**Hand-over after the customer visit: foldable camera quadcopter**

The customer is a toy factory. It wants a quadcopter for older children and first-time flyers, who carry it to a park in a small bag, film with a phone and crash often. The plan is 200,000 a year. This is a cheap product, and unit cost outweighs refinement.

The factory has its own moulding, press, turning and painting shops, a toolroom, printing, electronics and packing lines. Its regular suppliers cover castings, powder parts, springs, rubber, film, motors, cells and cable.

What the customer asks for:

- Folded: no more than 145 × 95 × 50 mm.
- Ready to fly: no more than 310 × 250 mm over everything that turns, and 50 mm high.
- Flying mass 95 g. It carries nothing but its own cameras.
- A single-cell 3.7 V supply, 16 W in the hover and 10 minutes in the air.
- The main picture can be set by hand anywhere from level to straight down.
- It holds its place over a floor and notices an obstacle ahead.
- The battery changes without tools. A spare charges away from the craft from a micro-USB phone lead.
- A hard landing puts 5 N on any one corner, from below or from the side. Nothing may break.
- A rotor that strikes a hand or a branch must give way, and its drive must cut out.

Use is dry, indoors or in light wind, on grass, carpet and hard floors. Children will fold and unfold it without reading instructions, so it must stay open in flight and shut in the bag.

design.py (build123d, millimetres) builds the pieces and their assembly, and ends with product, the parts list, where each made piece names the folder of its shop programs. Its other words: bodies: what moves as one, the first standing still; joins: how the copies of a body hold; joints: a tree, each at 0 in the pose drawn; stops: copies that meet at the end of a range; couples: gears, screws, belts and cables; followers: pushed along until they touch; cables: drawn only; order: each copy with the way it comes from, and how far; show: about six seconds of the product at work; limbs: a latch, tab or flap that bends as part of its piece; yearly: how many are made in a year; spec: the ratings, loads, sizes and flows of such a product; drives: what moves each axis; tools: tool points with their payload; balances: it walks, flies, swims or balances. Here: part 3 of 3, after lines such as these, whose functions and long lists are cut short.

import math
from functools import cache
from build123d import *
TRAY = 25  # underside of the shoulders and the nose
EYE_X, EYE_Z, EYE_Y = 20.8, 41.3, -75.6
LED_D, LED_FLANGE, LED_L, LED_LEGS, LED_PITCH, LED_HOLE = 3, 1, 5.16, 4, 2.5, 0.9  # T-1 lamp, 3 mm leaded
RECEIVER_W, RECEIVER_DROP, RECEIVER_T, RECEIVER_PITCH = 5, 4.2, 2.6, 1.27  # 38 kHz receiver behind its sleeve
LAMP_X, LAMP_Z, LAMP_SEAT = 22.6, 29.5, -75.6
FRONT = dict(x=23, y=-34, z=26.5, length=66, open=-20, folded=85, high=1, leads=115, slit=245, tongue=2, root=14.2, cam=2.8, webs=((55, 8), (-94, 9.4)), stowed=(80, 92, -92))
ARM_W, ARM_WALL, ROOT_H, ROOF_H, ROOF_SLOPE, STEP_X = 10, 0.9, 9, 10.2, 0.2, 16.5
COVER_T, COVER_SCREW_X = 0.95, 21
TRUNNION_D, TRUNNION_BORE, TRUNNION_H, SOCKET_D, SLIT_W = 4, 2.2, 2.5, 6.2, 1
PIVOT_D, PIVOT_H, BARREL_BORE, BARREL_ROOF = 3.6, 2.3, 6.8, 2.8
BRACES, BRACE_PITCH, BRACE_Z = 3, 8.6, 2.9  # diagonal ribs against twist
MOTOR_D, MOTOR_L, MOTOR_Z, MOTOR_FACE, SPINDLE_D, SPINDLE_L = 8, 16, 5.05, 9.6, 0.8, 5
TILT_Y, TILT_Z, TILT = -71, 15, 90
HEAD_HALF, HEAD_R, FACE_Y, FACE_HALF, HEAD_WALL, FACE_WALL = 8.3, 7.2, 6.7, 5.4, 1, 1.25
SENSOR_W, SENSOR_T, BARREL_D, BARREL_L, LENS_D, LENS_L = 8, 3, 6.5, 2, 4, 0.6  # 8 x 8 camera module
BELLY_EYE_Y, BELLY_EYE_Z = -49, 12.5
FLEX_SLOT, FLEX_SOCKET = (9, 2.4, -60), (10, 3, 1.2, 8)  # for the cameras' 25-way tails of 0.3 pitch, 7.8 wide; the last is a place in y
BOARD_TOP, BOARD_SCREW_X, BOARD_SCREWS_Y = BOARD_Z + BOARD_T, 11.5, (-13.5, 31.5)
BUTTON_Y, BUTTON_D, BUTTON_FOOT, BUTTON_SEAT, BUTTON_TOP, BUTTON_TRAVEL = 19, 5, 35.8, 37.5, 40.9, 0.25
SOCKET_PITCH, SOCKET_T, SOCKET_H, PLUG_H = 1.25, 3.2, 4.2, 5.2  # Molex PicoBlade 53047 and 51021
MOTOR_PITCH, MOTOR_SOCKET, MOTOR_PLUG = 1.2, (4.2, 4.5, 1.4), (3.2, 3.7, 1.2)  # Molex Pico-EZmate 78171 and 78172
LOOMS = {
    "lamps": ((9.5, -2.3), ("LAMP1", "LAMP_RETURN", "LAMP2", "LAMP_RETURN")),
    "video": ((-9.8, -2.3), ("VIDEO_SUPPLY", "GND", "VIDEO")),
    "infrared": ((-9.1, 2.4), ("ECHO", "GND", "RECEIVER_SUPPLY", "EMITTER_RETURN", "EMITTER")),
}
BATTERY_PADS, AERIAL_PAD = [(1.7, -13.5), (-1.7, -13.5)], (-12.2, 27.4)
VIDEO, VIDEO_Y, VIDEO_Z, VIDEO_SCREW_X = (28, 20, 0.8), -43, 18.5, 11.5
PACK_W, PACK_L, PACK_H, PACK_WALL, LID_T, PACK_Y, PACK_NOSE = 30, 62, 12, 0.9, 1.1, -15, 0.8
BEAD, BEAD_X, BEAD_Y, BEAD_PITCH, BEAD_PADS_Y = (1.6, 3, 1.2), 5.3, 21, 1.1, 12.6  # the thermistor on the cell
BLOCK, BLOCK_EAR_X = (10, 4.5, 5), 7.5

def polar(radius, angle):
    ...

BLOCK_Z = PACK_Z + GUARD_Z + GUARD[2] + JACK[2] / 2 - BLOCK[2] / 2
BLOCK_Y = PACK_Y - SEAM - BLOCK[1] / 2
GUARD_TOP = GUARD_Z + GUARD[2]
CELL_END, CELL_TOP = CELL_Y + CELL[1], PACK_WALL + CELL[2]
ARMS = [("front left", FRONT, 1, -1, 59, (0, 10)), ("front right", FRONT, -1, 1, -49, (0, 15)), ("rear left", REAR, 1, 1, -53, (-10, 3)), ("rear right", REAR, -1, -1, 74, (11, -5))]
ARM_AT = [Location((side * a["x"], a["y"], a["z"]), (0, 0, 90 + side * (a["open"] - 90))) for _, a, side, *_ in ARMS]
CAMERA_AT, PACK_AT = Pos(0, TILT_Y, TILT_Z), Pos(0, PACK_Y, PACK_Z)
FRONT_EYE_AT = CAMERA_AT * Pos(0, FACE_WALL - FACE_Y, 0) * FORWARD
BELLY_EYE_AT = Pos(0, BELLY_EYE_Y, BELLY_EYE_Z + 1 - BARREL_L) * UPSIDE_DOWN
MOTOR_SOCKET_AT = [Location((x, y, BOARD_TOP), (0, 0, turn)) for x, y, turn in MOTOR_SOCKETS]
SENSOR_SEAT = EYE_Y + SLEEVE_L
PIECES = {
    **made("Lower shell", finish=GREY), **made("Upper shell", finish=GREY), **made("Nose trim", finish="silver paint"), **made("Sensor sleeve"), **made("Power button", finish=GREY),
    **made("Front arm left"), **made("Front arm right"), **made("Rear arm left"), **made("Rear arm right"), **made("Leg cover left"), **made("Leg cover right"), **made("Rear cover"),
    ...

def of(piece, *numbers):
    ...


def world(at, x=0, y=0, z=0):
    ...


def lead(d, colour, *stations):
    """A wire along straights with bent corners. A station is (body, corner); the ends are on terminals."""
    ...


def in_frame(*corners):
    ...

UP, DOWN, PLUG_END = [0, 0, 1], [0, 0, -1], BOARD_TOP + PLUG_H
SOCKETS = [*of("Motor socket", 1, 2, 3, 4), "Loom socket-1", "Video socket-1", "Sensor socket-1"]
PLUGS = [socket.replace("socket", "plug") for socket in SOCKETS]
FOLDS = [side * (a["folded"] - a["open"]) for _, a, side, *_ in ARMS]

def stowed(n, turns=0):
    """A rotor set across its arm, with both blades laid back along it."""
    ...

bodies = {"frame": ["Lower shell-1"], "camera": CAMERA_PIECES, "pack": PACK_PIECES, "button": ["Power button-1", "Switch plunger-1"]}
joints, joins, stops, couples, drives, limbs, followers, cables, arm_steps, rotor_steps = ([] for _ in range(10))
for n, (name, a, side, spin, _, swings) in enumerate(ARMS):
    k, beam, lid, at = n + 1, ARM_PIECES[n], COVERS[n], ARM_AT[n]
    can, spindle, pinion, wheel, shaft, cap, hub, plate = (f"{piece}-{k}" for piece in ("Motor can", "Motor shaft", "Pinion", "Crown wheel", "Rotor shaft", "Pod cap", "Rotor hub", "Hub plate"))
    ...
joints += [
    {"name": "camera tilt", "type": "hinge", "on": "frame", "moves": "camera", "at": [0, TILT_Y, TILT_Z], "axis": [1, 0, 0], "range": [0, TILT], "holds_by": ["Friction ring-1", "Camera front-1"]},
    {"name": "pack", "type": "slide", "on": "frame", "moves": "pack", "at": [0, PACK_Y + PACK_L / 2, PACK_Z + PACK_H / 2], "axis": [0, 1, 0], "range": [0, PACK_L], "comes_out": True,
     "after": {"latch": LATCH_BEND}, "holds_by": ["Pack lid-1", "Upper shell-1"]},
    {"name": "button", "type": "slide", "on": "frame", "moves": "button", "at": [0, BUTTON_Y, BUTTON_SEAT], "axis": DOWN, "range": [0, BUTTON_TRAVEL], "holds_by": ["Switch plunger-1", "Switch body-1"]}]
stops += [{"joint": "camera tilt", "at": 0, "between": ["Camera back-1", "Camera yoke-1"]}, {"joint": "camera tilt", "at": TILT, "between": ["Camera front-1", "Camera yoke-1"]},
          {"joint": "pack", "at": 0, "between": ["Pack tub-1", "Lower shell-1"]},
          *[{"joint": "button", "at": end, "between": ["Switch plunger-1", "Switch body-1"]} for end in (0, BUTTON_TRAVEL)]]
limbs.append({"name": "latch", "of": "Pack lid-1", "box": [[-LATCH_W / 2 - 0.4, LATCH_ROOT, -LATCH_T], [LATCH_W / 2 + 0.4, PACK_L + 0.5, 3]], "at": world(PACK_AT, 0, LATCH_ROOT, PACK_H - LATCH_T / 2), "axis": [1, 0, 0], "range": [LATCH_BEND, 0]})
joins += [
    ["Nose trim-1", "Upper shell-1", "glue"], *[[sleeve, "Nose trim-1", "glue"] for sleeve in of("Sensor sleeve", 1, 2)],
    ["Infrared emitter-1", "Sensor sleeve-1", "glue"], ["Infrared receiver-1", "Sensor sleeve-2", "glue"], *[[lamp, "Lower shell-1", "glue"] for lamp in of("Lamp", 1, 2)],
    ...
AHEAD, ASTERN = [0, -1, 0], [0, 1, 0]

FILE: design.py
order = [
    {"put": ["Lower shell-1"]}, {"put": of("Lamp", 1, 2), "path": [[0, 5.5, 0], [0, 0, 25]]},
    {"put": ["Camera module-2", "Camera lens-2"], "from": UP, "travel": 30},
    {"put": ["Video module-1"], "from": UP, "travel": 25}, {"put": of("Video screw", 1, 2), "from": UP, "travel": 25},
    {"put": ["Contact block-1"], "from": UP, "travel": 30}, {"put": of("Contact screw", 1, 2), "from": UP, "travel": 30},
    {"put": ["Board deck-1"], "from": UP, "travel": 30}, {"put": of("Deck screw", 1, 2, 3, 4), "from": UP, "travel": 30},
    {"group": "board", "steps": [{"put": ["Flight board-1"]}, {"put": SOCKETS, "from": UP, "travel": 8}, {"put": ["Switch body-1", "Switch plunger-1"], "from": UP, "travel": 5}, {"put": ["Power button-1"], "from": UP, "travel": 8}]},
    {"put": ["@board"], "from": UP, "travel": 30}, {"put": of("Board screw", 1, 2, 3, 4), "from": UP, "travel": 30},
    {"group": "camera", "steps": [
        {"put": ["Camera yoke-1"]}, {"put": ["Friction ring-1"], "path": [[-5, 0, 0], [0, 0, 12]]}, {"put": ["Camera back-1"], "turn": {"at": [0, TILT_Y, TILT_Z], "axis": [1, 0, 0], "angle": TILT}, "from": UP, "travel": 20},
        {"group": "camera face", "steps": [{"put": ["Camera front-1"]}, {"put": ["Camera module-1", "Camera lens-1"], "from": ASTERN, "travel": 12}, {"put": ["Camera window-1"], "from": AHEAD, "travel": 5}]},
        {"put": ["@camera face"], "from": AHEAD, "travel": 15}]},
    {"put": ["@camera"], "from": DOWN, "travel": 25}, {"put": of("Yoke screw", 1, 2), "from": UP, "travel": 15},
    *[step for group in arm_steps for step in (group, {"put": ["@" + group["group"]], "from": UP, "travel": 50})],
    {"put": PLUGS, "from": UP, "travel": 25},  # into the open lower shell; the top lies beside it, on its infrared loom
    {"group": "top", "steps": [
        {"put": ["Upper shell-1"]},
        {"group": "trim", "steps": [{"put": ["Nose trim-1"]}, {"put": of("Sensor sleeve", 1, 2), "from": ASTERN, "travel": 8}, {"put": ["Infrared emitter-1", "Infrared receiver-1"], "from": ASTERN, "travel": 8}]},
        {"put": ["@trim"], "from": AHEAD, "travel": 20}]},
    {"put": ["@top"], "from": UP, "travel": 45}, {"put": of("Shell screw", 1, 2, 3, 4, 5, 6), "from": DOWN, "travel": 20},
    *rotor_steps,
    {"group": "pack", "steps": [
        {"put": ["Pack tub-1"]},
        {"group": "guard", "steps": [{"put": ["Guard board-1"]}, {"put": ["Pack jack-1", "Charging socket-1", "Charge lamp-1"], "from": UP, "travel": 6}]},
        {"put": ["@guard"], "from": UP, "travel": 12}, {"put": ["Cell-1"], "from": UP, "travel": 14}, {"put": ["Cell shield-1", "Thermistor-1"], "from": UP, "travel": 6},
        {"put": ["Pack lid-1"], "from": UP, "travel": 8}]},
    {"put": ["@pack"], "from": ASTERN, "travel": PACK_L + 5}]

# Supply rails and what hangs on them:
#   VBAT, 3.7 V, 4 A hovering and 8.4 A at the peak: cell, guard board (DW01A and two CSD16327Q3, which open at 11 A at the least), blade connector, two 1.3 mm leads soldered to the flight board
#     four motors, 2 A each, behind one main high-side CSD25404Q3 that is open at rest and on every stop: low-side CSD16301Q2 with a flyback diode and a 20 milliohm shunt, a 3 A Pico-EZmate plug, two leads laid in through the slit in the arm's barrel
#     two lamps, 2 x 10 mA, on four leads, and the infrared emitter, 50 mA in 38 kHz bursts, on two: one transistor for each
#     video module, 0.25 A: a high-side AO3401A that is open while the craft is off, three leads (supply, ground, serial), and a flex to each camera
#   2.8 V, 0.1 A, from the regulator: controller, radio, inertial sensor, barometer, power button
#     infrared receiver, 0.6 mA, on three leads: a second high-side AO3401A, likewise open while the craft is off
#   5 V, 0.3 A, from the micro-USB socket: the charger on the guard board, with a lamp on its output and a thermistor that lies on the cell on two leads
# The button wakes the controller and puts it to sleep. It reads each shunt while its transistor is on, holds each motor to 2 A, and opens the main transistor and all four motors' own when a motor draws 2 A
# at a low duty for 0.3 s (a stall), on a tilt or on the remote's stop key; pulling the pack cuts everything.
# It lands the craft once any motor needs 85 per cent duty to hover.
WIRE, POWER_WIRE, FLEX, BEAD_WIRE = 0.8, 1.3, 0.3, 0.3
LOOP_Z = PLUG_END + 5


def pole(loom, net, nth=0):
    """Where the pole that carries this net lies."""
    (x, y), nets = LOOMS[loom]
    k = [i for i, name in enumerate(nets) if name == net][nth]
    return x + SOCKET_PITCH * (k - (len(nets) - 1) / 2), y


def plugged(spot):
    return [(*spot, LOOP_Z), (*spot, PLUG_END)]


for n, (name, a, side, spin, *_) in enumerate(ARMS):
    for k, colour in enumerate(("red", "blue") if spin < 0 else ("white", "black")):
        way = 2 * k - 1
        pair, aside, low, z = 0.45 * way, 3.2 * way, (COVER_T + BRACE_Z) / 2, MOTOR_Z - 0.5
        in_arm = [(a["length"] - MOTOR_FACE - MOTOR_L, pair, low), (COVER_SCREW_X + 11, pair, low), (COVER_SCREW_X + 3, aside, low), (COVER_SCREW_X - 3, aside, low), (COVER_SCREW_X - 10, pair, low),
                  (BARREL_BORE + 1, pair, low), (BARREL_BORE / 2 + 0.5, pair, z), (0, pair, z)]
        top = world(ARM_AT[n], 0, pair, ROOT_H + TRUNNION_H + 2.6)
        out = polar(5.5, a["leads"])
        in_body = [top, (side * (a["x"] + out[0]) + pair, a["y"] + out[1], top[2])]
        into_plug = [world(MOTOR_SOCKET_AT[n], way * MOTOR_PITCH / 2, -MOTOR_SOCKET[1] / 2 - back, 0.95) for back in (6 if a is FRONT else 4.2, 0)]
        in_body += [(side * 14 + pair, -24.5, 37.5), (*into_plug[0][:2], 30)] if a is FRONT else []
        cables.append(lead(WIRE, colour, *[(f"{name} arm", world(ARM_AT[n], *p)) for p in in_arm], *in_frame(*in_body, *into_plug)))
for k, side in enumerate((-1, 1)):
    for leg_x, colour, end in ((LED_PITCH / 2, "red", pole("lamps", f"LAMP{k + 1}")), (-LED_PITCH / 2, "black", pole("lamps", "LAMP_RETURN", k))):
        x, y = side * (LAMP_X + leg_x), LAMP_SEAT + LED_FLANGE + LED_LEGS
        cables.append(lead(WIRE, colour, *in_frame((x, y, LAMP_Z), (x, y + 2.5, LAMP_Z), (side * (15 + 0.4 * leg_x), -60, LAMP_Z + 0.5), (end[0], -30, LOOP_Z), *plugged(end))))
# The infrared loom is the only one that comes from the upper shell: its loop under the roof lets the top lie beside the open craft
receiver_legs = [(k * RECEIVER_PITCH - EYE_X, EYE_Z + 0.2 - RECEIVER_DROP) for k in (-1, 0, 1)]
for net, (x, z), colour in zip(LOOMS["infrared"][1], [*receiver_legs, (EYE_X - LED_PITCH / 2, EYE_Z), (EYE_X + LED_PITCH / 2, EYE_Z)], ("yellow", "black", "orange", "blue", "red")):
    y, end, high, turn = SENSOR_SEAT + LED_FLANGE + LED_LEGS, pole("infrared", net), LOOP_Z + 6.5, 28
    lane = math.copysign(14, x) + 0.7 * (x - math.copysign(EYE_X, x))
    cables.append(lead(WIRE, colour, *in_frame((x, y, z), (x, y + 2.5, z), (lane, -60, high), (end[0], -40, high), (end[0], turn, high), (end[0], turn, LOOP_Z), *plugged(end))))

for net, colour in zip(LOOMS["video"][1], ("red", "black", "yellow")):
    end, y, z = pole("video", net), VIDEO_Y + VIDEO[1] / 2, VIDEO_Z + VIDEO[2] / 2
    cables.append(lead(WIRE, colour, *in_frame((end[0], y, z), (end[0], y + 5, z), (end[0], y + 5, LOOP_Z), *plugged(end))))
# Both ends of the battery leads lie in the lower shell; they are long enough to be soldered before block and board go in
for (x, y), colour in zip(BATTERY_PADS, ("red", "black")):
    face, z = BLOCK_Y - BLOCK[1] / 2, BLOCK_Z + BLOCK[2] / 2
    cables.append(lead(POWER_WIRE, colour, *in_frame((x, face, z), (x, face - 5.5, z), (x, face - 5.5, BOARD_TOP + 7), (x, y, BOARD_TOP + 7), (x, y, BOARD_TOP))))
for way in (1, -1):
    x, z = BEAD_X + way * BEAD_PITCH / 2, CELL_TOP + BEAD[2] / 2
    cables.append(lead(BEAD_WIRE, "black", *[("pack", world(PACK_AT, x, *p)) for p in ((BEAD_Y - BEAD[1] / 2, z), (BEAD_PADS_Y, z), (BEAD_PADS_Y, GUARD_TOP))]))
flex_z, flex_reach = VIDEO_Z + VIDEO[2] + FLEX_SOCKET[2] / 2, FLEX_SOCKET[3] + FLEX_SOCKET[1] / 2
nose_flex = lead(FLEX, "orange", *in_frame((0, FLEX_SLOT[2], TRAY), (0, FLEX_SLOT[2], TRAY + 3), (0, VIDEO_Y - flex_reach - 1.8, TRAY + 3), (0, VIDEO_Y - flex_reach - 1.8, flex_z), (0, VIDEO_Y - flex_reach, flex_z)))
nose_flex["through"][:0] = [["camera", world(FRONT_EYE_AT, 0, 0, -BARREL_L - SENSOR_T), ASTERN], ["camera", world(CAMERA_AT, 0, HEAD_R - 0.5, 0), ASTERN]]
# The belly camera's flex runs aft under the video module and folds up round its edge
belly, fold = world(BELLY_EYE_AT, 0, 0, -BARREL_L - SENSOR_T), VIDEO_Y + flex_reach + 3
cables += [nose_flex, lead(FLEX, "orange", *in_frame(belly, (0, BELLY_EYE_Y, belly[2] + 1.1), (0, fold, belly[2] + 1.1), (0, fold, flex_z), (0, VIDEO_Y + flex_reach, flex_z)))]
# The two wire aerials, a quarter wave long, end free
cables += [lead(WIRE, "white", *in_frame((*AERIAL_PAD, BOARD_TOP), (*AERIAL_PAD, 27.5), (-14.5, AERIAL_PAD[1] - 5, 27.5), (-14.5, AERIAL_PAD[1] - 23, 27.5))),
           lead(WIRE, "grey", *in_frame((9.5, VIDEO_Y + 7, VIDEO_Z + VIDEO[2]), (9.5, VIDEO_Y + 7, 23.5), (14.5, VIDEO_Y + 13, 23.5), (14.5, VIDEO_Y + 32, 23.5)))]

FLIGHT_TURNS = 5
spinning = {f"{name} rotor": spin * 360 * FLIGHT_TURNS for name, _, _, spin, *_ in ARMS}
packed = {joint: value for n in range(4) for joint, value in stowed(n, FLIGHT_TURNS).items()}
flung_open = {**{joint: 0 for joint in packed}, **{joint: turn + math.copysign(360, turn) for joint, turn in spinning.items()}}
folding = lambda arms, share: {f"{ARMS[n][0]} fold": share * FOLDS[n] for n in arms}
show = [{"move": {"button": BUTTON_TRAVEL}, "seconds": 0.2}, {"light": True, "seconds": 0.2}, {"move": {"button": 0}, "seconds": 0.2},
        {"move": {**spinning, "camera tilt": TILT}, "seconds": 2.2, "steady": True}, {"move": {**packed, "camera tilt": 0}, "seconds": 0.8},
        {"move": folding((2, 3), 1), "seconds": 0.7}, {"move": folding((0, 1), 1), "seconds": 0.7}, {"move": folding((0, 1), 0), "seconds": 0.6}, {"move": folding((2, 3), 0), "seconds": 0.5},
        {"move": flung_open, "seconds": 0.5}]

product = {
    "name": "K99 Max folding camera quadcopter", "yearly": 200000, "pieces": PIECES, "bodies": bodies, "joins": joins, "joints": joints, "stops": stops, "couples": couples,
    "limbs": limbs, "followers": followers, "drives": drives, "balances": True, "tools": [{"on": "Camera front-1", "at": [0, TILT_Y - FACE_Y, TILT_Z], "payload_kg": 0}],
    "cables": cables, "order": order, "show": show,
    "spec": {"size": [None, None, 50], "grams": 95, "volts": 3.7, "watts": 16, "run_hours": 0.17},
}
